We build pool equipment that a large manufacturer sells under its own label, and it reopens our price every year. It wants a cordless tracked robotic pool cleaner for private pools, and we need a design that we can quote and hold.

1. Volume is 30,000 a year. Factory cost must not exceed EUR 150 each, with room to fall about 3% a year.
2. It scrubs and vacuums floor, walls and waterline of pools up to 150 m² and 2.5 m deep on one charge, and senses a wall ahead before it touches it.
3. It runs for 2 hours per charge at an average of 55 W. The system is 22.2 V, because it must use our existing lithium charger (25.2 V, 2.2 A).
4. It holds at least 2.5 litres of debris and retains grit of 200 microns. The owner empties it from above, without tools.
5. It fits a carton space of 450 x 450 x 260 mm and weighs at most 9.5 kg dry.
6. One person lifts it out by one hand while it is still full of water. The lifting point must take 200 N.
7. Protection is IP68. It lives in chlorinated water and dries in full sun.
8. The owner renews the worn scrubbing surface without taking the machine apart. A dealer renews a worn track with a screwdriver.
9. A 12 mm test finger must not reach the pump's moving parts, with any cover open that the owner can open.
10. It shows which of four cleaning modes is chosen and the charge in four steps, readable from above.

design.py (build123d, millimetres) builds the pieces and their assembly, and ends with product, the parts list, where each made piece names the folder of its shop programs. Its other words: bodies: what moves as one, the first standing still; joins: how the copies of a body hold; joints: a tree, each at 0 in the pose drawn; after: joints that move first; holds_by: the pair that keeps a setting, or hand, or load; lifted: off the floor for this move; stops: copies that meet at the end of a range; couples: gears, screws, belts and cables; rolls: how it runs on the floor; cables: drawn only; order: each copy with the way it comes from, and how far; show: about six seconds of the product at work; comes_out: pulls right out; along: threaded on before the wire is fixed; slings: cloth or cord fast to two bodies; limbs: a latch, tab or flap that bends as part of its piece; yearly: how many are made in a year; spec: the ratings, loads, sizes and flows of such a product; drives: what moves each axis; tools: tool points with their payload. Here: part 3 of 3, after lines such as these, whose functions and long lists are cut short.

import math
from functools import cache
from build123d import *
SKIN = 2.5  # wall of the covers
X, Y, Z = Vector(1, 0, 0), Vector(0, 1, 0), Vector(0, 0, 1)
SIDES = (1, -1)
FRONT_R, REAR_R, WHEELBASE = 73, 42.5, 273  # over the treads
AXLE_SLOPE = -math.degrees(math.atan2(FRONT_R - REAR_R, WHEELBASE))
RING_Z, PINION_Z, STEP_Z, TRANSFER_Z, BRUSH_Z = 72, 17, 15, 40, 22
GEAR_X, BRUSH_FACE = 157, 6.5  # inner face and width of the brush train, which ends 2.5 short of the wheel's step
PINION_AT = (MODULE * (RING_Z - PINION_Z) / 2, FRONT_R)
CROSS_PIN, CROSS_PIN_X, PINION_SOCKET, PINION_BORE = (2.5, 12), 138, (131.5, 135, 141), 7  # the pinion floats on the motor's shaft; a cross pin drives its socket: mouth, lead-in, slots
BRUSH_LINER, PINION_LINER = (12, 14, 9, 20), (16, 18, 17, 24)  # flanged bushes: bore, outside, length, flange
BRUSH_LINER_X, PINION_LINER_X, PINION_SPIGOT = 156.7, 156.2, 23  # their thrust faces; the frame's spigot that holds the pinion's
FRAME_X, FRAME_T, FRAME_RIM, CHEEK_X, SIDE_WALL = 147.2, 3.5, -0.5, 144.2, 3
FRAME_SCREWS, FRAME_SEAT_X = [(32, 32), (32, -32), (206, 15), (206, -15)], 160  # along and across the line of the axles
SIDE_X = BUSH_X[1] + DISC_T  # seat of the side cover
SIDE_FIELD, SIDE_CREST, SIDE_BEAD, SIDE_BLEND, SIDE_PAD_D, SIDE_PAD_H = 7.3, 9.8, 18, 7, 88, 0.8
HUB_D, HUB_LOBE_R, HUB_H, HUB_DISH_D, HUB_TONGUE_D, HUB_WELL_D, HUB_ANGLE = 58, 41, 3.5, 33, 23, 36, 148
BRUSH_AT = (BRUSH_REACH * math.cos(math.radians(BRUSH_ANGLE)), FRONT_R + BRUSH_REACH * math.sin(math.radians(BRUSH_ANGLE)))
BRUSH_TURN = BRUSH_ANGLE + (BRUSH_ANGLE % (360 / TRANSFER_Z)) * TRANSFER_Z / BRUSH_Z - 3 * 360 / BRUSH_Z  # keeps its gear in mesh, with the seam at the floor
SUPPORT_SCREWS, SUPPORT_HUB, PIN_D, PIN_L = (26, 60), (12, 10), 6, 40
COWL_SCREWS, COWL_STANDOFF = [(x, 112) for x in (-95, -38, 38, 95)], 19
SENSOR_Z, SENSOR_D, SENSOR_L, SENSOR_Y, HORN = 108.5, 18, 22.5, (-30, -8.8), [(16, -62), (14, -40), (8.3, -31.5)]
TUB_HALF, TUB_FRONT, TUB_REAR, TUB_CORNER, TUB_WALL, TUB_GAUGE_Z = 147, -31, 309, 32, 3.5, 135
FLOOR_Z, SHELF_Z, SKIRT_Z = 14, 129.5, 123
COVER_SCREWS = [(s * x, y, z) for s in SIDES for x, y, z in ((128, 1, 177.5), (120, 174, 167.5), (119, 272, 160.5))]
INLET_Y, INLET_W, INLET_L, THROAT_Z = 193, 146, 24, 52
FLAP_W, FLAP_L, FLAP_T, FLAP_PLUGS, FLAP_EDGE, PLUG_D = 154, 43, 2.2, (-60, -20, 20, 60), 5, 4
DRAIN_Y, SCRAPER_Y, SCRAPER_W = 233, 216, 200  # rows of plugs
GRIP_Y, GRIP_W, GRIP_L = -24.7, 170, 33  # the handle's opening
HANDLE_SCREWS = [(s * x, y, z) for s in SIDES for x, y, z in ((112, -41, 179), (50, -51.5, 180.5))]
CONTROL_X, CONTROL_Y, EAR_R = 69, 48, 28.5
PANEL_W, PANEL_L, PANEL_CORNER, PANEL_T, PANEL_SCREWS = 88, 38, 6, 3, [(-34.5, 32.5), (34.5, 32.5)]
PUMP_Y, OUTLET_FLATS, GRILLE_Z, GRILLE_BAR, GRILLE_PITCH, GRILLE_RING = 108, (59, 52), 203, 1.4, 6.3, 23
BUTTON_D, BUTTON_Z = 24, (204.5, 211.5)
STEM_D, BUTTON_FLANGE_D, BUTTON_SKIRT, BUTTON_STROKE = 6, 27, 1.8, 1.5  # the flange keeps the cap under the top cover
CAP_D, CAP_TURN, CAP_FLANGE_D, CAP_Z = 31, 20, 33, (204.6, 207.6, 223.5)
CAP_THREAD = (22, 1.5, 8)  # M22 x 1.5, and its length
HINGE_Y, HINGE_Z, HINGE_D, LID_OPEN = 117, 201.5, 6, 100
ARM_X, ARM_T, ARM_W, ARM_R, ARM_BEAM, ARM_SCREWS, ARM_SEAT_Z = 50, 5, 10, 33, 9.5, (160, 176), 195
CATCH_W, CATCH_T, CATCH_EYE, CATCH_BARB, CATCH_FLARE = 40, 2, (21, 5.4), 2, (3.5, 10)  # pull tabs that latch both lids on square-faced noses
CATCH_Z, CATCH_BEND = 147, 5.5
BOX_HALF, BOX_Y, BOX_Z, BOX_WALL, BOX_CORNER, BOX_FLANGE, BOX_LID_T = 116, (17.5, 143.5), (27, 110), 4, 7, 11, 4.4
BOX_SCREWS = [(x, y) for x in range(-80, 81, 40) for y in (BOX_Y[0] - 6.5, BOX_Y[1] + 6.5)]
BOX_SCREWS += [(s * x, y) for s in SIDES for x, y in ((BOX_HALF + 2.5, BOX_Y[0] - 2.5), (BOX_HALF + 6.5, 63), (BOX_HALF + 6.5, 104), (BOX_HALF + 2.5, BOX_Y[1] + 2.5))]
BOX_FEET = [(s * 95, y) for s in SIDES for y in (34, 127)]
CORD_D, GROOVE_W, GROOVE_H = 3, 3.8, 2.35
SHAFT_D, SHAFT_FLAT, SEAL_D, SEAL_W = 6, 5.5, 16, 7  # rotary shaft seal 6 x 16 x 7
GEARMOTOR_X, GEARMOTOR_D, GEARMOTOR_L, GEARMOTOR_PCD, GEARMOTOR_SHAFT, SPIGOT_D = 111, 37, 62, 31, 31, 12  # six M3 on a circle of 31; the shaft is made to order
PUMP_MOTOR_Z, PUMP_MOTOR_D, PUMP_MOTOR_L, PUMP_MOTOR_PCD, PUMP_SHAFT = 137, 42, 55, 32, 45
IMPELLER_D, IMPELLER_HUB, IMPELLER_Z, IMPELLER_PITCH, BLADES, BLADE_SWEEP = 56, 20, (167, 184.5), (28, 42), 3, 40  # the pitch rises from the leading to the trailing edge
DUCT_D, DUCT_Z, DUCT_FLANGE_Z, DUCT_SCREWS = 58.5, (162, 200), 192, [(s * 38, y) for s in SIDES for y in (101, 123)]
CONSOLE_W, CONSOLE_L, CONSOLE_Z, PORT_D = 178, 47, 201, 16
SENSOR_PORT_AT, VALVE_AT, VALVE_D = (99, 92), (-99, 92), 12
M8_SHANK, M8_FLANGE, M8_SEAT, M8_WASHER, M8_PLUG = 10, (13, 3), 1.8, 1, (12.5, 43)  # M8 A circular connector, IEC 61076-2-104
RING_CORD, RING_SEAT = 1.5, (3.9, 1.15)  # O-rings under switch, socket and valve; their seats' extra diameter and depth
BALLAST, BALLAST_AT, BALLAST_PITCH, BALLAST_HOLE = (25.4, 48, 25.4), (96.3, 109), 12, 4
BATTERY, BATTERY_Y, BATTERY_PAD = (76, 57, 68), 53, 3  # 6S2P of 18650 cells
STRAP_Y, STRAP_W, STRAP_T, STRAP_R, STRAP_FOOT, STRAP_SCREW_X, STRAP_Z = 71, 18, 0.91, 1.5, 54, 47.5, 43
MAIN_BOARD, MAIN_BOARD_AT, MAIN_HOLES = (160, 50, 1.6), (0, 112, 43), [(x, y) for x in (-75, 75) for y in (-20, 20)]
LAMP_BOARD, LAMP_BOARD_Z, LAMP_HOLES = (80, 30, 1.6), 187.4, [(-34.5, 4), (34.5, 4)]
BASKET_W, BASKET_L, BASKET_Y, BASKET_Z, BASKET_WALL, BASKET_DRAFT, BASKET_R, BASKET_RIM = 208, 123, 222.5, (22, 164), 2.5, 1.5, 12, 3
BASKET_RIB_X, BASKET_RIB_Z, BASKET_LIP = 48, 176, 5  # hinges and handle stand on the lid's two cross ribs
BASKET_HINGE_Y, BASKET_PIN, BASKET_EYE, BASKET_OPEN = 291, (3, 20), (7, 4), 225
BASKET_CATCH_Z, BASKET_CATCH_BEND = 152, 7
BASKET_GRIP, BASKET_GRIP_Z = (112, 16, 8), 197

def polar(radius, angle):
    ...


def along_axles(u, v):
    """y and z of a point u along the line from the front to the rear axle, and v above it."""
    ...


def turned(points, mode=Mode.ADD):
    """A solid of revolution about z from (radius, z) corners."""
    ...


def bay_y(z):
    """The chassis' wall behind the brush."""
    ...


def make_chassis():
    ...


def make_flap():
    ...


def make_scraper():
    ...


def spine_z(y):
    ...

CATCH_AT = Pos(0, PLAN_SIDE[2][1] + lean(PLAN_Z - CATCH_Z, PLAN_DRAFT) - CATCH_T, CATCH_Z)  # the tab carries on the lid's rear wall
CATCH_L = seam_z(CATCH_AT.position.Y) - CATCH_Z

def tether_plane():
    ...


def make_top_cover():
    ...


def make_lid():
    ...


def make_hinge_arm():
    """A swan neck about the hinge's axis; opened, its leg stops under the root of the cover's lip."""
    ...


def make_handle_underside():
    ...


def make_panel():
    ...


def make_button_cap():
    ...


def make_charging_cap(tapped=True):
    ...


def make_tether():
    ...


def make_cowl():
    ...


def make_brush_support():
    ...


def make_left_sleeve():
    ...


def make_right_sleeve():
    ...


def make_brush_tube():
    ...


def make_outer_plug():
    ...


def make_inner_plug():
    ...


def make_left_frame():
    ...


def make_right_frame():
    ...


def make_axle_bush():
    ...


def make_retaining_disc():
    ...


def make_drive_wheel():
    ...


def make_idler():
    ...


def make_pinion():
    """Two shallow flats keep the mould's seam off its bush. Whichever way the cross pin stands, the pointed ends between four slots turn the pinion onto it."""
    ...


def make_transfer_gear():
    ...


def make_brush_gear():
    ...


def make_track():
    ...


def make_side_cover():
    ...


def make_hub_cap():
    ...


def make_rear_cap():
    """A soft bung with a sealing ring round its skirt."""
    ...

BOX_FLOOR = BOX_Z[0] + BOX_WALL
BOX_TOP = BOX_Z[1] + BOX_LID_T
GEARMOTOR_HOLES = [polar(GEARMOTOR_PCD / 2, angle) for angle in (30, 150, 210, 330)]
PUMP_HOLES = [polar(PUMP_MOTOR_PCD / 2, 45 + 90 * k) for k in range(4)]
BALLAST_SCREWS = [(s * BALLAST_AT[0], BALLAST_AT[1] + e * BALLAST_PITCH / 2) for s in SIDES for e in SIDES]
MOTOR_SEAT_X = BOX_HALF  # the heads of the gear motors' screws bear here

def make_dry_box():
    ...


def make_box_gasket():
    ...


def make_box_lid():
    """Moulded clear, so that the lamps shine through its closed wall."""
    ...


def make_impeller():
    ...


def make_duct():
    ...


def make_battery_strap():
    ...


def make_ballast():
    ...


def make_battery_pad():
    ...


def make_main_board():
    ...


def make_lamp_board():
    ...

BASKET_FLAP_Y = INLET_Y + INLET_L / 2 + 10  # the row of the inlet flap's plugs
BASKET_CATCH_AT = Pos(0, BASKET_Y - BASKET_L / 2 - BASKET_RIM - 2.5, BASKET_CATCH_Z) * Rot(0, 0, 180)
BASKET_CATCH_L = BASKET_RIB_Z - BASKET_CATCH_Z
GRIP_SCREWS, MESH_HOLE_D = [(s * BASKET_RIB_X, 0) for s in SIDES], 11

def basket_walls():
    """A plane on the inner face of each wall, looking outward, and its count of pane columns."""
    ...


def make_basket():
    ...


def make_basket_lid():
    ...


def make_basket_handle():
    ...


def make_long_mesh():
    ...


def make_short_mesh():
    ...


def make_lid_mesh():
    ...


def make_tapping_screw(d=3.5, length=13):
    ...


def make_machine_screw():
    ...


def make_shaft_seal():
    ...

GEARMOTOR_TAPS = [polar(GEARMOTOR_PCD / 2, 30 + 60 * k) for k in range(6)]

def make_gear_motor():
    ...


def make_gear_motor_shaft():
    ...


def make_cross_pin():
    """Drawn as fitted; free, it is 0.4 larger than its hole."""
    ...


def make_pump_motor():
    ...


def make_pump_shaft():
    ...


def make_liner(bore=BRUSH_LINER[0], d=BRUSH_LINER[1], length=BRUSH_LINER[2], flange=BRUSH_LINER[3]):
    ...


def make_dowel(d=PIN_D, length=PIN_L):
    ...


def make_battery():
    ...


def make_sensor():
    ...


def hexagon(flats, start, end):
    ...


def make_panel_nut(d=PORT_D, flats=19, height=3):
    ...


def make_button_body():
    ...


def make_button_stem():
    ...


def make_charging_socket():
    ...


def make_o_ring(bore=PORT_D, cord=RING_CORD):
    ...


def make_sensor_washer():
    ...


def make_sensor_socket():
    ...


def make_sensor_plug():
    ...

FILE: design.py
def make_air_valve():
    with BuildPart() as valve:
        turned([(0, -8), (VALVE_D / 2, -8), (VALVE_D / 2, 0), (9, 0), (9, 1), (6, 1), (6, 4), (4, 4), (4, 7), (5, 7), (5, 15), (4, 16), (0, 16)])
        hexagon(15, 1, 3.5)
    return valve.part


# ---------------------------------------------------------------- assembly


def facing(place, way):
    """The place of a part whose z points that way."""
    return Plane(place, z_dir=way).location


def axle(side, at, turn=0, x=0):
    """The place of a round part on an axis across the robot; side is 1 on the left and -1 on the right."""
    return Plane((side * x, *at), x_dir=(0, *polar(1, turn)), z_dir=X * side).location


FRONT_AT, REAR_AT = (0, FRONT_R), (WHEELBASE, REAR_R)
PUMP_SEAT = PUMP_MOTOR_Z + BOX_WALL
M8_Z = BOX_TOP - M8_SEAT + 0.8 * M8_WASHER  # the sensor socket's flange, on its squeezed washer
M8_PLUG_Z = M8_Z + M8_FLANGE[1] - 6.5

if __name__ == "__main__":
    screw, small_screw, arm_screw, panel_screw = make_tapping_screw(), make_tapping_screw(2.9, 9.5), make_tapping_screw(2.9, 19), make_tapping_screw(2.2, 6.5)
    big_screw, axle_screw, motor_screw = make_tapping_screw(4.2, 16), make_tapping_screw(4.2, 19), make_machine_screw()
    ballast, flap, arm, seal, basket_pin = make_ballast(), make_flap(), make_hinge_arm(), make_shaft_seal(), make_dowel(*BASKET_PIN)
    brush_liner, pinion_liner = make_liner(), make_liner(*PINION_LINER)
    bush, disc, wheel, idler, track = make_axle_bush(), make_retaining_disc(), make_drive_wheel(), make_idler(), make_track()
    pinion, transfer, brush_gear = make_pinion(), make_transfer_gear(), make_brush_gear()
    tube, outer_plug, inner_plug = make_brush_tube(), make_outer_plug(), make_inner_plug()
    side_cover, hub_cap, rear_cap = make_side_cover(), make_hub_cap(), make_rear_cap()
    gear_motor, gear_motor_shaft, long_mesh, short_mesh = make_gear_motor(), make_gear_motor_shaft(), make_long_mesh(), make_short_mesh()
    port_nut, port_ring, cross_pin, long_screw, support_screw = make_panel_nut(), make_o_ring(), make_cross_pin(), make_tapping_screw(3.5, 32), make_tapping_screw(2.9, 13)
    assembly = Compound(children=[
        Location() * make_chassis(),  # Chassis-1
        Pos(0, DRAIN_Y, FLOOR_Z) * flap,  # Flap-1
        Pos(0, SCRAPER_Y, FLOOR_Z) * make_scraper(),  # Scraper-1
        Location() * make_cowl(),  # Cowl-1
        facing((0, SENSOR_Y[0], SENSOR_Z), Y) * make_sensor(),  # Ultrasonic sensor-1
        *[facing((x, bay_y(z) + TUB_WALL, z), Y) * long_screw for x, z in COWL_SCREWS],  # Cowl screw
        Location() * make_brush_support(),  # Brush support-1
        axle(1, BRUSH_AT, x=-PIN_L / 2) * make_dowel(),  # Brush pin-1
        *[facing((0, bay_y(z) + TUB_WALL, z), Y) * support_screw for z in SUPPORT_SCREWS],  # Support screw
        axle(1, BRUSH_AT, BRUSH_TURN) * make_left_sleeve(),  # Left brush sleeve-1
        axle(-1, BRUSH_AT, BRUSH_TURN) * make_right_sleeve(),  # Right brush sleeve-1
        *[axle(s, BRUSH_AT, BRUSH_TURN) * tube for s in SIDES],  # Brush tube
        *[axle(s, BRUSH_AT, BRUSH_TURN) * outer_plug for s in SIDES],  # Outer plug
        *[axle(s, BRUSH_AT, BRUSH_TURN) * inner_plug for s in SIDES],  # Inner plug
        *[axle(s, BRUSH_AT, BRUSH_TURN) * brush_gear for s in SIDES],  # Brush gear
        *[axle(s, BRUSH_AT, x=GEAR_X + BRUSH_FACE) * screw for s in SIDES],  # Brush gear screw
        Location() * make_left_frame(),  # Left track frame-1
        Location() * make_right_frame(),  # Right track frame-1
        *[axle(s, along_axles(u, v), x=FRAME_SEAT_X + SKIN) * big_screw for s in SIDES for u, v in FRAME_SCREWS],  # Frame screw
        *[axle(s, BRUSH_AT, x=BRUSH_LINER_X) * brush_liner for s in SIDES],  # Roller bush
        *[axle(s, PINION_AT, x=PINION_LINER_X) * pinion_liner for s in SIDES],  # Pinion bush
        *[axle(s, at, AXLE_SLOPE) * bush for s in SIDES for at in (FRONT_AT, REAR_AT)],  # Axle bush
        *[axle(s, at, AXLE_SLOPE) * disc for s in SIDES for at in (FRONT_AT, REAR_AT)],  # Retaining disc
        *[axle(s, FRONT_AT) * transfer for s in SIDES],  # Transfer gear
        *[axle(s, PINION_AT) * pinion for s in SIDES],  # Pinion
        *[axle(s, FRONT_AT) * wheel for s in SIDES],  # Drive wheel
        *[axle(s, REAR_AT, AXLE_SLOPE) * idler for s in SIDES],  # Idler
        *[axle(s, FRONT_AT, AXLE_SLOPE) * track for s in SIDES],  # Track
        *[axle(s, FRONT_AT, AXLE_SLOPE, SIDE_X) * side_cover for s in SIDES],  # Side cover
        *[axle(s, at, x=SIDE_X + SIDE_WALL) * axle_screw for s in SIDES for at in (FRONT_AT, REAR_AT)],  # Axle screw
        *[axle(s, FRONT_AT, HUB_ANGLE, SIDE_X + SIDE_FIELD + SIDE_PAD_H) * hub_cap for s in SIDES],  # Hub cap
        *[axle(s, REAR_AT, x=SIDE_X + SIDE_FIELD) * rear_cap for s in SIDES],  # Rear cap
        Location() * make_dry_box(),  # Dry box-1
        *[facing((x, y, FLOOR_Z), -Z) * screw for x, y in BOX_FEET],  # Box foot screw
        *[axle(s, PINION_AT, x=MOTOR_SEAT_X + k * SEAL_W) * seal for s in SIDES for k in (0, 1)],  # Shaft seal
        *[Pos(0, PUMP_Y, PUMP_SEAT + k * SEAL_W) * seal for k in (0, 1)],  # Shaft seal
        *[axle(s, PINION_AT, x=GEARMOTOR_X) * gear_motor for s in SIDES],  # Gear motor
        *[axle(s, PINION_AT, x=GEARMOTOR_X) * gear_motor_shaft for s in SIDES],  # Gear motor shaft
        *[facing((s * CROSS_PIN_X, *PINION_AT), Y) * cross_pin for s in SIDES],  # Cross pin
        *[axle(s, (PINION_AT[0] + u, PINION_AT[1] + v), x=MOTOR_SEAT_X) * motor_screw for s in SIDES for u, v in GEARMOTOR_HOLES],  # Sealing screw
        *[Pos(x, PUMP_Y + y, PUMP_SEAT) * motor_screw for x, y in PUMP_HOLES],  # Sealing screw
        *[Pos(s * BALLAST_AT[0], BALLAST_AT[1], BOX_FLOOR) * ballast for s in SIDES],  # Ballast
        *[Pos(x, y, BOX_FLOOR + BALLAST[2]) * long_screw for x, y in BALLAST_SCREWS],  # Ballast screw
        Pos(MAIN_BOARD_AT) * make_main_board(),  # Main board-1
        *[Pos(MAIN_BOARD_AT) * Pos(x, y, MAIN_BOARD[2]) * small_screw for x, y in MAIN_HOLES],  # Board screw
        Pos(0, BATTERY_Y, BOX_FLOOR) * make_battery(),  # Battery-1
        Pos(0, STRAP_Y, BOX_FLOOR + BATTERY[2]) * make_battery_pad(),  # Battery pad-1
        Pos(0, STRAP_Y) * make_battery_strap(),  # Battery strap-1
        *[Pos(s * STRAP_SCREW_X, STRAP_Y, STRAP_Z + STRAP_T) * small_screw for s in SIDES],  # Strap screw
        Pos(0, 0, BOX_Z[1] - GROOVE_H + CORD_D / 2) * make_box_gasket(),  # Box gasket-1
        Location() * make_box_lid(),  # Box lid-1
        *[Pos(x, y, BOX_TOP) * screw for x, y in BOX_SCREWS],  # Box lid screw
        Pos(0, PUMP_Y, PUMP_MOTOR_Z) * Rot(0, 0, 180) * make_pump_motor(),  # Pump motor-1
        Pos(0, PUMP_Y, PUMP_MOTOR_Z) * make_pump_shaft(),  # Pump shaft-1
        Pos(0, PUMP_Y) * make_impeller(),  # Impeller-1
        Pos(0, PUMP_Y, IMPELLER_Z[1]) * motor_screw,  # Impeller screw-1
        Pos(0, CONTROL_Y, LAMP_BOARD_Z) * make_lamp_board(),  # Lamp board-1
        *[facing((x, CONTROL_Y + y, LAMP_BOARD_Z), -Z) * small_screw for x, y in LAMP_HOLES],  # Board screw
        Pos(0, CONTROL_Y, CONSOLE_Z) * make_panel(),  # Panel-1
        *[Pos(x, y, CONSOLE_Z + PANEL_T - 1.5) * panel_screw for x, y in PANEL_SCREWS],  # Panel screw
        Pos(-CONTROL_X, CONTROL_Y, CONSOLE_Z) * make_button_body(),  # Power switch-1
        Pos(-CONTROL_X, CONTROL_Y, CONSOLE_Z) * make_button_stem(),  # Power switch stem-1
        Pos(-CONTROL_X, CONTROL_Y, BUTTON_Z[0]) * make_button_cap(),  # Button cap-1
        Pos(CONTROL_X, CONTROL_Y, CONSOLE_Z) * make_charging_socket(),  # Charging socket-1
        *[Pos(s * CONTROL_X, CONTROL_Y, CONSOLE_Z - BOX_WALL) * port_nut for s in SIDES],  # Panel nut
        *[Pos(s * CONTROL_X, CONTROL_Y, CONSOLE_Z - RING_SEAT[1] / 2) * port_ring for s in SIDES],  # Panel seal

        Pos(CONTROL_X, CONTROL_Y, CAP_Z[0] - 0.8) * make_o_ring(CAP_THREAD[0], 2),  # Cap seal-1
        Pos(CONTROL_X, CONTROL_Y, CAP_Z[0]) * make_charging_cap(),  # Charging cap-1
        tether_plane()[0].location * make_tether(),  # Tether-1
        Pos(*SENSOR_PORT_AT, BOX_TOP - M8_SEAT - 0.1 * M8_WASHER) * make_sensor_washer(),  # Sensor socket seal-1
        Pos(*SENSOR_PORT_AT, M8_Z) * make_sensor_socket(),  # Sensor socket-1
        Pos(*SENSOR_PORT_AT, BOX_Z[1]) * make_panel_nut(M8_SHANK, 12, 2.5),  # Sensor socket nut-1
        Pos(*SENSOR_PORT_AT, M8_PLUG_Z) * make_sensor_plug(),  # Sensor plug-1
        Pos(*VALVE_AT, BOX_TOP) * make_air_valve(),  # Test valve-1
        Pos(*VALVE_AT, BOX_TOP - RING_SEAT[1] / 2) * make_o_ring(VALVE_D),  # Valve seal-1
        Pos(*VALVE_AT, BOX_Z[1]) * make_panel_nut(VALVE_D, 17),  # Valve nut-1
        Location() * make_basket(),  # Basket-1
        Pos(0, BASKET_FLAP_Y, THROAT_Z + TUB_WALL) * Rot(180, 0, 0) * flap,  # Flap-2
        *[plane.location * long_mesh for plane, count in basket_walls()[:2]],  # Long mesh
        *[plane.location * short_mesh for plane, count in basket_walls()[2:]],  # Short mesh
        Location() * make_basket_lid(),  # Basket lid-1
        Pos(0, BASKET_Y, BASKET_Z[1]) * make_lid_mesh(),  # Lid mesh-1
        Pos(0, BASKET_Y) * make_basket_handle(),  # Basket handle-1
        *[facing((x, BASKET_Y + y, BASKET_Z[1]), -Z) * big_screw for x, y in GRIP_SCREWS],  # Basket screw
        *[axle(s, (BASKET_HINGE_Y, BASKET_Z[1]), x=BASKET_RIB_X - BASKET_PIN[1] / 2) * basket_pin for s in SIDES],  # Basket pin
        Location() * make_top_cover(),  # Top cover-1
        *[facing((x, y, z - 1.2 * SKIN), -Z) * big_screw for x, y, z in COVER_SCREWS],  # Cover screw
        Location() * make_handle_underside(),  # Handle underside-1
        *[facing((x, y, z - SKIN), -Z) * screw for x, y, z in HANDLE_SCREWS],  # Handle screw
        Location() * make_duct(),  # Duct-1
        *[facing((x, y, DUCT_FLANGE_Z), -Z) * screw for x, y in DUCT_SCREWS],  # Duct screw
        Location() * make_lid(),  # Lid-1
        *[Pos(s * ARM_X, HINGE_Y, HINGE_Z) * arm for s in SIDES],  # Hinge arm
        *[facing((s * ARM_X, y, ARM_SEAT_Z - ARM_BEAM), -Z) * arm_screw for s in SIDES for y in ARM_SCREWS],  # Arm screw
    ])


# ---------------------------------------------------------------- product

BLACK, GREY, TURQUOISE, WHITE = "#0b0b0c plastic", "#56565b plastic", "#5fe8f0 plastic", "white plastic"
DRIVE_MOTOR = "brushless gear motor 37 mm, 22 V 7 W, 56:1, 110 rpm, 0.6 N m, Hall sensors, centred 6 mm shaft with cross hole"
PUMP_MOTOR = "brushless motor 42 mm, 22 V 38 W, 4300 rpm, 0.085 N m, two ball bearings, 6 mm D shaft with a hard-chromed seal track"
SWITCH = "sealed push button 16 mm, momentary, IP68, 24 V 2 A, with stem for a cap"
REDUCTION = RING_Z / PINION_Z
SHOW_TURN = 4 * 360 * BRUSH_Z / STEP_Z / REDUCTION
HANDS = (("left", 1, 1), ("right", -1, 2))  # name, side, number of its copies


def made(folder, material, finish, **more):
    return {"folder": folder, "material": material, "finish": finish, **more}


def bought(name, material, finish, grams, *threads):
    return {"bought": name, "material": material, "finish": finish, "grams": grams, **({"threads": list(threads)} if threads else {})}


def stainless(name):
    return {"bought": name, "material": "stainless steel 316", "finish": "stainless steel"}


def thread(male, d, pitch, start, end, at=(0, 0)):
    return {"male": male, "d": d, "pitch": pitch, "from": [*at, start], "to": [*at, end]}


def copies(name, first, last=None):
    return [f"{name}-{k}" for k in (range(first, last + 1) if last else range(1, first + 1))]


def put(names, way, travel):
    return {"put": [names] if isinstance(names, str) else names, "from": list(way), "travel": travel}


def hinge(name, at, way=X, on="frame", **more):
    return {"name": name, "type": "hinge", "on": on, "moves": name, "at": list(at), "axis": list(way), **more}


def tab_limb(name, copy, place, length, bend):
    corners = [(place * Pos(corner)).position for corner in ((-CATCH_W / 2 - 1, -1.8, -CATCH_FLARE[1] - 1), (CATCH_W / 2 + 1, CATCH_FLARE[0] + CATCH_T + 1, length))]
    root, across = ((place * Pos(x, CATCH_T / 2 - 0.5, length)).position for x in (0, 1))
    return {"name": name, "of": copy, "box": [list(map(end, *corners)) for end in (min, max)], "at": list(root), "axis": list(across - root), "range": [0, bend]}


def lead(d, finish, *points):
    return {"d": d, "finish": finish, "through": [["frame", list(place), list(way)] for place, way in points]}


def pair(d, spread, *points):
    """A red and a black lead along one way; spread points from the way to the red one."""
    return [lead(d, colour, *[(Vector(place) + Vector(spread) * side, way) for place, way in points]) for colour, side in zip(("red rubber", "black rubber"), SIDES)]


def track_side(hand, side, n):
    """The steps that build one side, from the brush outward."""
    out, both = X * side, (2 * n - 1, 2 * n)
    return [
        {"group": f"{hand} brush", "steps": [{"put": [f"Brush tube-{n}"]}, put(f"{hand.title()} brush sleeve-1", out, 145), put(f"Inner plug-{n}", -out, 25), put(f"Outer plug-{n}", out, 20)]},
        put(f"@{hand} brush", out, 165),
        {"group": f"{hand} frame", "steps": [{"put": [f"{hand.title()} track frame-1"]}, put([f"Roller bush-{n}", f"Pinion bush-{n}"], out, 45)]},
        put(f"@{hand} frame", out, 30), put(copies("Frame screw", 4 * n - 3, 4 * n), out, 45), put(copies("Axle bush", *both), out, 40),
        put(f"Transfer gear-{n}", out, 40), put(f"Pinion-{n}", out, 60), put(f"Brush gear-{n}", out, 40), put(f"Brush gear screw-{n}", out, 40),
        put([f"Drive wheel-{n}", f"Idler-{n}"], out, 40), put(copies("Retaining disc", *both), out, 10), put(f"Track-{n}", out, 45),
        put(f"Side cover-{n}", out, 15), put(copies("Axle screw", *both), out, 30), put([f"Hub cap-{n}", f"Rear cap-{n}"], out, 15)]


SOCKET_Z = MAIN_BOARD_AT[2] + MAIN_BOARD[2] + 7  # mouths of the main board's sockets
SOCKETS = {"battery": (0, -19), "pump": (-22, -19), "charger": (21, -19), "left motor": (53, -20), "right motor": (-53, -20), "lamps": (-30, 20.5), "button": (-56, 20.5), "sensor": (56, 20.5)}


def socket(name, across=0):
    return (MAIN_BOARD_AT[0] + SOCKETS[name][0] + across, MAIN_BOARD_AT[1] + SOCKETS[name][1], SOCKET_Z), -Z


product = {
    "name": "Cordless tracked pool cleaner",
    "yearly": 30000,
    "pieces": {
        "Chassis": made("chassis", "ASA", BLACK),
        "Top cover": made("top_cover", "ASA", BLACK),
        "Lid": made("lid", "ASA", BLACK),
        "Hinge arm": made("hinge_arm", "acetal (POM)", BLACK),
        "Handle underside": made("handle_underside", "ASA", TURQUOISE),
        "Panel": made("panel", "PC", TURQUOISE),  # translucent; the lamps shine through it
        "Button cap": made("button_cap", "ASA", TURQUOISE),
        "Charging cap": made("charging_cap", "ASA", TURQUOISE, threads=[thread(False, *CAP_THREAD[:2], 0, CAP_THREAD[2])]),
        "Tether": made("tether", "TPE", TURQUOISE),
        "Cowl": made("cowl", "ASA", "#74767c plastic"),
        "Brush support": made("brush_support", "acetal (POM)", BLACK),
        "Left brush sleeve": made("left_sleeve", "TPE", "#4c4c50 plastic"),
        "Right brush sleeve": made("right_sleeve", "TPE", "#4c4c50 plastic"),
        "Brush tube": made("brush_tube", "ABS", GREY),
        "Outer plug": made("outer_plug", "acetal (POM)", GREY),
        "Inner plug": made("inner_plug", "acetal (POM)", GREY),
        "Brush gear": made("brush_gear", "acetal (POM)", WHITE),
        "Transfer gear": made("transfer_gear", "acetal (POM)", GREY),
        "Pinion": made("pinion", "acetal (POM)", WHITE),
        "Drive wheel": made("drive_wheel", "acetal (POM)", GREY),
        "Idler": made("idler", "acetal (POM)", GREY),
        "Axle bush": made("axle_bush", "HDPE", WHITE),
        "Retaining disc": made("retaining_disc", "HDPE", WHITE),
        "Left track frame": made("left_frame", "ASA", "#66676d plastic"),
        "Right track frame": made("right_frame", "ASA", "#66676d plastic"),
        "Track": made("track", "TPU", "#55555a rubber"),  # 90 Shore A: the slack run stays taut at the drive's peak
        "Side cover": made("side_cover", "ASA", GREY),
        "Hub cap": made("hub_cap", "ASA", TURQUOISE),
        "Rear cap": made("rear_cap", "TPE", TURQUOISE),
        "Ballast": made("ballast", "mild steel S235", "zinc steel"),
        "Flap": made("flap", "silicone", "dark grey rubber"),
        "Scraper": made("scraper", "silicone", "dark grey rubber"),
        "Dry box": made("dry_box", "PBT-GF30 V0", "#2b2c30 plastic"),  # filled, so that the walls that carry motors and seals don't creep under water
        "Box lid": made("box_lid", "PC V0", "clear"),
        "Box gasket": made("box_gasket", "silicone", "orange rubber"),
        "Impeller": made("impeller", "PP-GF30", BLACK),
        "Duct": made("duct", "ABS", BLACK),
        "Battery strap": made("battery_strap", "stainless steel 304", "stainless steel"),
        "Battery pad": made("battery_pad", "foam", "black"),
        "Main board": made("main_board", "FR4", "green"),
        "Lamp board": made("lamp_board", "FR4", "green"),
        "Basket": made("basket", "PP", WHITE),
        "Basket lid": made("basket_lid", "PP", WHITE),
        "Basket handle": made("basket_handle", "PP", WHITE),
        "Long mesh": made("long_mesh", "fabric", "light grey"),  # open polypropylene mesh of 180 microns, moulded in; drawn as closed sheets
        "Short mesh": made("short_mesh", "fabric", "light grey"),
        "Lid mesh": made("lid_mesh", "fabric", "light grey"),
        "Gear motor": bought(DRIVE_MOTOR, "steel and zinc", "steel", 245, *[thread(False, 3, 0.5, 0, -8, at) for at in GEARMOTOR_TAPS]),
        "Gear motor shaft": bought(DRIVE_MOTOR, "stainless steel 316", "stainless steel", 9),
        "Pump motor": bought(PUMP_MOTOR, "steel and aluminium", "black paint", 385, *[thread(False, 3, 0.5, 0, -8, at) for at in PUMP_HOLES]),
        "Pump shaft": bought(PUMP_MOTOR, "stainless steel 316", "stainless steel", 12, thread(False, 3, 0.5, PUMP_SHAFT, PUMP_SHAFT - 10)),
        "Battery": bought("lithium-ion battery pack 22.2 V 6000 mAh, 6S2P 18650, with protection board and thermistor", "lithium-ion cells in a sleeve", "blue plastic", 600),
        "Ultrasonic sensor": bought("underwater ultrasonic distance sensor 5 V, potted, IP68, with lead", "PVC", BLACK, 12),
        "Power switch": bought(SWITCH, "PBT-GF30", BLACK, 8, thread(True, PORT_D, 1, 0, -12)),
        "Power switch stem": bought(SWITCH, "PBT-GF30", BLACK, 0.5),
        "Charging socket": bought("sealed charging socket, 2 pins, keyed, IP68, 30 V 5 A, shank M16 x 1 with two locating pegs, collar M22 x 1.5", "PBT-GF30", BLACK, 9, thread(True, *CAP_THREAD[:2], 2, 11), thread(True, PORT_D, 1, 0, -11)),
        "Panel nut": bought("panel nut M16 x 1", "brass, nickel plated", "nickel", 3, thread(False, PORT_D, 1, 0, -3)),
        "Sensor socket": bought("circular connector M8 A, 4 pins, panel, front mount, 30 V, 3 A, IP68", "stainless steel 316", "stainless steel", 6, thread(True, M8_SHANK, 0.75, 0, -12), thread(False, 8, 1, 3, -4)),
        "Sensor socket nut": bought("panel nut M10 x 0.75", "brass, nickel plated", "nickel", 1, thread(False, M8_SHANK, 0.75, 0, -2.5)),
        "Sensor socket seal": bought("sealing washer 10 x 13 x 1, EPDM", "rubber EPDM", "black rubber", 0.1),
        "Sensor plug": bought("circular cable plug M8 A, 4 pins, straight, 30 V, 3 A, IP68, on the sensor's lead", "PBT-GF30", BLACK, 6, thread(True, 8, 1, 0, 6.5)),
        "Test valve": bought("air valve M12 x 1.5 with cap, IP68", "stainless steel 316", "stainless steel", 16, thread(True, VALVE_D, 1.5, 0, -8)),  # for the leak test
        "Valve nut": bought("locknut M12 x 1.5", "PA6", "light grey", 1, thread(False, VALVE_D, 1.5, 0, -3)),
        "Valve seal": {"bought": "ORING 12x1.5", "material": "rubber EPDM"},
        "Panel seal": {"bought": "ORING 16x1.5", "material": "rubber EPDM"},
        "Cross pin": bought("slotted spring pin ISO 8752 2.5 x 12", "stainless steel 316", "stainless steel", 0.3),
        "Shaft seal": bought("rotary shaft seal 6 x 16 x 7, pressure type for water, 2 bar at 4500 rpm, stainless spring, fkm", "rubber FKM", "black rubber", 2.7),  # packed with grease between the two; its ribbed rubber case is 0.25 over the bore and its lip 0.8 under the shaft; drawn as fitted
        "Cap seal": {"bought": "ORING 22x2", "material": "rubber EPDM"},
        "Roller bush": bought("flanged plain bush 12 x 14 x 9, flange 20, plastic, for use under water", "PTFE", "yellow plastic", 0.8),
        "Pinion bush": bought("flanged plain bush 16 x 18 x 17, flange 24, plastic, for use under water", "PTFE", "yellow plastic", 1.6),
        "Sealing screw": bought("sealing pan head screw M3x10 with captive O-ring and locking patch", "stainless steel 316", "stainless steel", 0.9, thread(True, 3, 0.5, 0, -10)),
        "Brush pin": stainless("ISO2338 6x40"),
        "Impeller screw": stainless("ISO7045 M3x10"),  # with a locking patch; the flat of the shaft carries the torque
        "Basket pin": stainless("ISO2338 3x20"),
        "Support screw": stainless("TAPPING 2.9x13"),
        "Panel screw": stainless("TAPPING 2.2x6.5"),
        "Arm screw": stainless("TAPPING 2.9x19"),
        "Axle screw": stainless("TAPPING 4.2x19"),
        # Thread-forming screws lock themselves in the plastic; flats, not its screw, drive each brush gear.
        **{name: stainless("TAPPING 2.9x9.5") for name in ("Board screw", "Strap screw")},
        **{name: stainless("TAPPING 3.5x32") for name in ("Cowl screw", "Ballast screw")},
        **{name: stainless("TAPPING 4.2x16") for name in ("Frame screw", "Cover screw", "Basket screw")},
        **{name: stainless("TAPPING 3.5x13") for name in ("Brush gear screw", "Box foot screw", "Box lid screw", "Handle screw", "Duct screw")},
    },
    "bodies": {
        "frame": ["Chassis-1"],
        **{f"{hand} wheel": [f"Drive wheel-{n}"] for hand, side, n in HANDS},
        **{f"{hand} idler": [f"Idler-{n}"] for hand, side, n in HANDS},
        **{f"{hand} pinion": [f"Pinion-{n}", f"Gear motor shaft-{n}", f"Cross pin-{n}"] for hand, side, n in HANDS},
        **{f"{hand} transfer gear": [f"Transfer gear-{n}"] for hand, side, n in HANDS},
        **{f"{hand} brush": [f"{hand.title()} brush sleeve-1", *[f"{name}-{n}" for name in ("Brush tube", "Outer plug", "Inner plug", "Brush gear", "Brush gear screw")]] for hand, side, n in HANDS},
        "impeller": ["Impeller-1", "Pump shaft-1", "Impeller screw-1"],
        "lid": ["Lid-1", *copies("Hinge arm", 2), *copies("Arm screw", 4)],
        "button": ["Button cap-1", "Power switch stem-1"],
        "cap": ["Charging cap-1"],
        "basket": ["Basket-1", "Flap-2", *copies("Long mesh", 2), *copies("Short mesh", 2), *copies("Basket pin", 2)],
        "basket lid": ["Basket lid-1", "Lid mesh-1", "Basket handle-1", *copies("Basket screw", 2)],
    },
    "joins": [
        ["Flap-1", "Chassis-1", "snap"], ["Scraper-1", "Chassis-1", "snap"], ["Flap-2", "Basket-1", "snap"], *[[name, "Basket-1", "press"] for name in copies("Basket pin", 2)],
        ["Tether-1", "Top cover-1", "snap"], ["Button cap-1", "Power switch stem-1", "press"],
        ["Panel-1", "Box lid-1", "glue"], ["Battery pad-1", "Battery strap-1", "glue"], ["Brush pin-1", "Brush support-1", "press"], ["Basket lid-1", "Lid mesh-1", "overmould"],
        *[["Basket-1", name, "overmould"] for name in copies("Long mesh", 2) + copies("Short mesh", 2)],
        *[[name, "Dry box-1", "press"] for name in copies("Shaft seal", 4)],
        *[[name, "Box lid-1", "press"] for name in copies("Shaft seal", 5, 6)],
        *[[f"{name}-{n}", f"{hand.title()} track frame-1", "press"] for hand, side, n in HANDS for name in ("Roller bush", "Pinion bush")],
        *[[f"{name}-{n}", f"{seat}-{n}", "press"] for n in (1, 2) for name, seat in (("Rear cap", "Side cover"), ("Cross pin", "Gear motor shaft"), ("Outer plug", "Brush tube"), ("Inner plug", "Brush tube"))],
        *[[f"Hub cap-{n}", f"Side cover-{n}", "snap"] for n in (1, 2)],
    ],
    "joints": [
        *[hinge(f"{hand} {name}", (side * GEAR_X, *at)) for hand, side, n in HANDS for name, at in (("wheel", FRONT_AT), ("idler", REAR_AT), ("pinion", PINION_AT), ("transfer gear", FRONT_AT), ("brush", BRUSH_AT))],
        hinge("impeller", (0, PUMP_Y, IMPELLER_Z[0]), Z),
        hinge("lid", (0, HINGE_Y, HINGE_Z), range=[0, LID_OPEN], after={"catch": CATCH_BEND}, holds_by=["Lid-1", "Top cover-1"]),
        {"name": "button", "type": "slide", "on": "frame", "moves": "button", "at": [-CONTROL_X, CONTROL_Y, BUTTON_Z[1]], "axis": list(-Z), "range": [0, BUTTON_STROKE]},
        {"name": "cap", "type": "screw", "on": "frame", "moves": "cap", "at": [CONTROL_X, CONTROL_Y, CAP_Z[0]], "axis": list(Z), "pitch": CAP_THREAD[1], "range": [0, 1800], "comes_out": True},
        {"name": "basket", "type": "slide", "on": "frame", "moves": "basket", "at": [0, BASKET_Y, BASKET_Z[0]], "axis": list(Z), "range": [0, 190], "after": {"lid": LID_OPEN}, "comes_out": True, "holds_by": "hand"},
        hinge("basket lid", (0, BASKET_HINGE_Y, BASKET_Z[1]), -X, on="basket", range=[0, BASKET_OPEN], after={"lid": LID_OPEN, "basket": 190, "basket catch": BASKET_CATCH_BEND}, holds_by=["Basket lid-1", "Basket-1"]),
    ],
    "limbs": [tab_limb("catch", "Lid-1", CATCH_AT, CATCH_L - 0.5, CATCH_BEND), tab_limb("basket catch", "Basket lid-1", BASKET_CATCH_AT, BASKET_CATCH_L - CATCH_T - 0.2, BASKET_CATCH_BEND),
              *[{"name": name, "of": copy, "box": [[-FLAP_W, FLAP_EDGE, -FLAP_T - 1], [FLAP_W, FLAP_L, 1]], "at": [0, y, z], "axis": list(-X), "range": [0, 60], **more} for name, copy, y, z, more in (
                  ("inlet flap", "Flap-2", BASKET_FLAP_Y - FLAP_EDGE, THROAT_Z + TUB_WALL + 0.4, {}), ("drain flap", "Flap-1", DRAIN_Y + FLAP_EDGE, FLOOR_Z - 0.4, {"lifted": True}))]],
    "slings": [["Tether-1", "frame", "cap"]],
    "stops": [{"joint": "lid", "at": 0, "between": ["Lid-1", "Top cover-1"]}, {"joint": "lid", "at": LID_OPEN, "between": ["Hinge arm-1", "Top cover-1"]},
              {"joint": "basket", "at": 0, "between": ["Basket-1", "Chassis-1"]}, *[{"joint": "basket lid", "at": at, "between": ["Basket lid-1", "Basket-1"]} for at in (0, BASKET_OPEN)]],
    "couples": [couple for hand, side, n in HANDS for couple in (
        {"follows": f"{hand} pinion", "drive": f"{hand} wheel", "ratio": REDUCTION, "between": [f"Pinion-{n}", f"Drive wheel-{n}"]},
        {"follows": f"{hand} transfer gear", "drive": f"{hand} pinion", "ratio": -STEP_Z / TRANSFER_Z, "between": [f"Transfer gear-{n}", f"Pinion-{n}"]},
        {"follows": f"{hand} brush", "drive": f"{hand} transfer gear", "ratio": -TRANSFER_Z / BRUSH_Z, "between": [f"Brush gear-{n}", f"Transfer gear-{n}"]},
        {"follows": f"{hand} idler", "drive": f"{hand} wheel", "between": [f"Idler-{n}", f"Drive wheel-{n}"], "belt": f"Track-{n}"})],
    "drives": [
        *[{"joint": f"{hand} wheel", "by": [f"Gear motor-{n}", f"Gear motor shaft-{n}"], "rated": 2.0, "peak": 4.5, "speed": 155} for hand, side, n in HANDS],
        {"joint": "impeller", "by": ["Pump motor-1", "Pump shaft-1"], "rated": 0.085, "peak": 0.1, "speed": 4300 * 6},
    ],
    "rolls": {"along": list(-Y), "wheels": [[f"{hand} wheel", f"Drive wheel-{n}"] for hand, side, n in HANDS], "driven_by": "left wheel"},
    "tools": [{"on": "Basket-1", "at": [0, BASKET_Y, 60], "payload_kg": 1}],
    # Rails. VBAT: 22.2 V from the pack (25.2 V full), 2.6 A in use and 4.7 A at most, through the main board's 7.5 A fuse and main switch, a latched transistor; off, nothing draws from the pack.
    # 5 V, 0.3 A: its step-down converter. 3.3 V, 0.1 A: its regulator. The charger (25.2 V, 2.2 A) feeds the pack through the socket, a shunt and a switch
    # that the controller closes only while the pack's thermistor reads 0 to 45 C; open, it leaves the pins dead.
    # Left and right gear motor (0.5 A, limited to 1 A): a three-phase driver each, eight-core lead with the Hall sensors, which are the encoders.
    # Pump motor (2.1 A, limited to 2.5 A): the third driver, three-core lead, no sensor. Ultrasonic sensor: 5 V and serial line, through the M8 connector.
    # Lamp board: two three-core leads in one plug. Power button: two wires; it latches the main switch, stops the drivers without the controller, and if held switches off. There are no brakes.
    # Out of water the pump draws little, and the controller stops all three motors. The leads from the box lid lie in loops, so that it lifts 90 mm with them plugged in.
    "cables": [
        *[lead(d, colour, ((x, BATTERY_Y + BATTERY[1] / 2, 68), Y), socket("battery", x)) for d, colour, x in ((2.2, "red rubber", 4), (1.4, "yellow rubber", 0), (2.2, "black rubber", -4))],  # yellow: thermistor
        lead(3, "black rubber", ((-PUMP_MOTOR_D / 4, PUMP_Y, PUMP_MOTOR_Z - PUMP_MOTOR_L - 3), -Z), ((-28, 112, 66), -X), ((-82, 116, 68), -X), ((-95, 103, 69), -Y), ((-82, 91, 69), X), ((-36, 96, 66), X), socket("pump")),
        *[lead(4, "black rubber", ((side * (GEARMOTOR_X - GEARMOTOR_L - 2.2), PINION_AT[0] + 12, FRONT_R), Y), ((side * 47.5, 76, FRONT_R - 2), (0, 0.95, -0.3)), socket(f"{hand} motor")) for hand, side, n in HANDS],
        *pair(2, (-1.3, -0.8, 1.3), ((CONTROL_X, CONTROL_Y, CONSOLE_Z - 16), -Z), ((60, 52, 125), -Z), ((58, 70, 102), Y), ((76, 84, 90), (0.7, 0.6, -0.3)), ((88, 104, 84), Y), ((74, 119, 82), -X), ((40, 106, 74), (-0.8, -0.5, -0.3)), socket("charger")),
        *pair(1.4, (1, 0, 1), ((-CONTROL_X, CONTROL_Y, CONSOLE_Z - 28), -Z), ((-66, 52, 122), -Z), ((-70, 70, 101), Y), ((-90, 79, 96), -X), ((-105, 94, 94), Y), ((-105, 120, 92), Y), ((-90, 134, 88), X), ((-68, 134, 78), (0.9, 0, -0.4)), socket("button")),
        *pair(2.4, (2, 1.5, 2), ((0, CONTROL_Y - 9, LAMP_BOARD_Z - 6), -Z), ((-30, 46, 125), -Z), ((-48, 66, 103), Y), ((-54, 82, 94), (-0.6, 0.7, -0.3)), ((-78, 90, 84), -X), ((-92, 106, 82), Y), ((-78, 124, 80), X), ((-44, 130, 74), X), socket("lamps")),
        lead(3.5, "black rubber", ((0, SENSOR_Y[0] + SENSOR_L, SENSOR_Z), Y), ((12, 4.2, SENSOR_Z), X), ((84, 2, SENSOR_Z), X), ((103, 1, 128), Z), ((101, 30, 162), (0, 0.7, 0.7)), ((99.5, 72, 177), Y),
             ((*SENSOR_PORT_AT, M8_PLUG_Z + M8_PLUG[1]), -Z)),
        lead(3, "black rubber", ((*SENSOR_PORT_AT, M8_Z - 15), -Z), ((102, 86, 78), (0, -0.5, -0.9)), ((88, 73, 67), -X), ((68, 88, 67), Y), ((84, 106, 67), (0.8, 0.6, 0)), ((98, 122, 67), Y), ((80, 134, 67), -X), socket("sensor")),
    ],
    "order": [
        {"put": ["Chassis-1"]}, put(["Flap-1", "Scraper-1"], -Z, 20),
        {"group": "cowl", "steps": [{"put": ["Cowl-1"]}, put("Ultrasonic sensor-1", Y, 30)]}, put("@cowl", -Y, 40), put(copies("Cowl screw", 4), Y, 35),
        {"group": "support", "steps": [{"put": ["Brush support-1"]}, put("Brush pin-1", X, 30)]}, put("@support", -Y, 80), put(copies("Support screw", 2), Y, 20),
        {"group": "sealed unit", "steps": [
            {"put": ["Dry box-1"]},
            *[step for hand, side, n in HANDS for step in (
                put(f"Shaft seal-{2 * n - 1}", X * side, 20), put(f"Shaft seal-{2 * n}", X * side, 20),
                {"put": [f"Gear motor-{n}", f"Gear motor shaft-{n}"], "path": [[-side * 33, 0, 0], [0, 0, 70]]}, put(copies("Sealing screw", 4 * n - 3, 4 * n), X * side, 25), put(f"Cross pin-{n}", Y, 15))],
            put(copies("Ballast", 2), Z, 85), put(copies("Ballast screw", 4), Z, 90), put("Main board-1", Z, 75), put(copies("Board screw", 4), Z, 80), put("Battery-1", Z, 85),
            {"group": "strap", "steps": [{"put": ["Battery strap-1"]}, put("Battery pad-1", -Z, 65)]}, put("@strap", Z, 75), put(copies("Strap screw", 2), Z, 80),
            put("Box gasket-1", Z, 10),
            {"group": "box lid", "steps": [
                {"put": ["Box lid-1"]}, put("Shaft seal-5", Z, 70), put("Shaft seal-6", Z, 70), put(["Pump motor-1", "Pump shaft-1"], -Z, 80), put(copies("Sealing screw", 9, 12), Z, 70),
                put([*copies("Panel seal", 2), "Valve seal-1", "Sensor socket seal-1"], Z, 100), put(["Power switch-1", "Power switch stem-1"], Z, 35),
                put(["Charging socket-1", "Sensor socket-1", "Test valve-1"], Z, 100), put([*copies("Panel nut", 2), "Valve nut-1", "Sensor socket nut-1"], -Z, 95),
                put("Lamp board-1", -Z, 85), put(copies("Board screw", 5, 6), -Z, 90), put("Panel-1", Z, 20), put(copies("Panel screw", 2), Z, 20), put("Button cap-1", Z, 15)]},
            put("@box lid", Z, 40), put(copies("Box lid screw", 18), Z, 100), put("Impeller-1", Z, 50), put("Impeller screw-1", Z, 35)]},
        put("@sealed unit", Z, 150), put(copies("Box foot screw", 4), -Z, 20), put("Sensor plug-1", Z, 100),
        {"group": "basket", "steps": [
            {"put": copies("Long mesh", 2) + copies("Short mesh", 2)}, put("Basket-1", -Z, 150), put("Flap-2", Z, 120),
            {"group": "basket lid", "steps": [{"put": ["Lid mesh-1"]}, put("Basket lid-1", Z, 25), put("Basket handle-1", Z, 15), put(copies("Basket screw", 2), -Z, 20)]},
            {"put": ["@basket lid"], "from": list(Z), "travel": 30}, put("Basket pin-1", X, 25), put("Basket pin-2", -X, 25)]},
        put("@basket", Z, 150),
        {"group": "top", "steps": [
            {"put": ["Top cover-1"]},
            {"group": "duct", "steps": [{"put": ["Duct-1"]}, put("Hinge arm-1", X, 15), put("Hinge arm-2", -X, 15)]}, put("@duct", -Z, 100), put(copies("Duct screw", 4), -Z, 100),
            {"put": ["Lid-1"], "from": list(Z), "travel": 45}, put(copies("Arm screw", 4), -Z, 100), put("Handle underside-1", -Z, 30), put(copies("Handle screw", 4), -Z, 30)]},
        put("@top", Z, 110), put(copies("Cover screw", 6), -Z, 175), put("Cap seal-1", Z, 20), put("Charging cap-1", Z, 20), put("Tether-1", Z, 20),
        *[step for hand in HANDS for step in track_side(*hand)],
    ],
    "show": [
        {"move": {"button": BUTTON_STROKE}, "seconds": 0.3}, {"move": {"button": 0, "inlet flap": 60}, "seconds": 0.2},
        {"move": {"left wheel": SHOW_TURN, "right wheel": SHOW_TURN, "impeller": 5400}, "seconds": 3.2, "steady": True},
        {"move": {"catch": CATCH_BEND, "inlet flap": 0}, "seconds": 0.2}, {"move": {"lid": LID_OPEN}, "seconds": 0.8}, {"move": {"catch": 0, "basket": 170}, "seconds": 0.9},
        {"move": {"basket catch": BASKET_CATCH_BEND}, "seconds": 0.2}, {"move": {"basket lid": 120}, "seconds": 0.6},
    ],
    # Output: 0.2 m/s on the tracks, 75 rpm at the brush. The pump gives about 225 litres a minute at 4.5 kPa and 8.4 N of thrust; blades take 0.07 N m and seals 0.015.
    "spec": {"grams": 8200, "volts": 22.2, "watts": 55, "ip": 68, "run_hours": 2,
             "loads": [{"on": "Top cover-1", "newtons": 200, "way": list(-Y), "at": [0, GRIP_Y - GRIP_L / 2, 182]},  # lifted by the handle, full of water
                       {"on": "Lid-1", "newtons": 85, "way": list(Z), "at": [0, 230, spine_z(230)]},  # that water on the latched lid
                       {"on": "Basket handle-1", "newtons": 35, "way": list(Z), "at": [0, BASKET_Y, BASKET_GRIP_Z]}]},  # a clogged basket, full of water
}
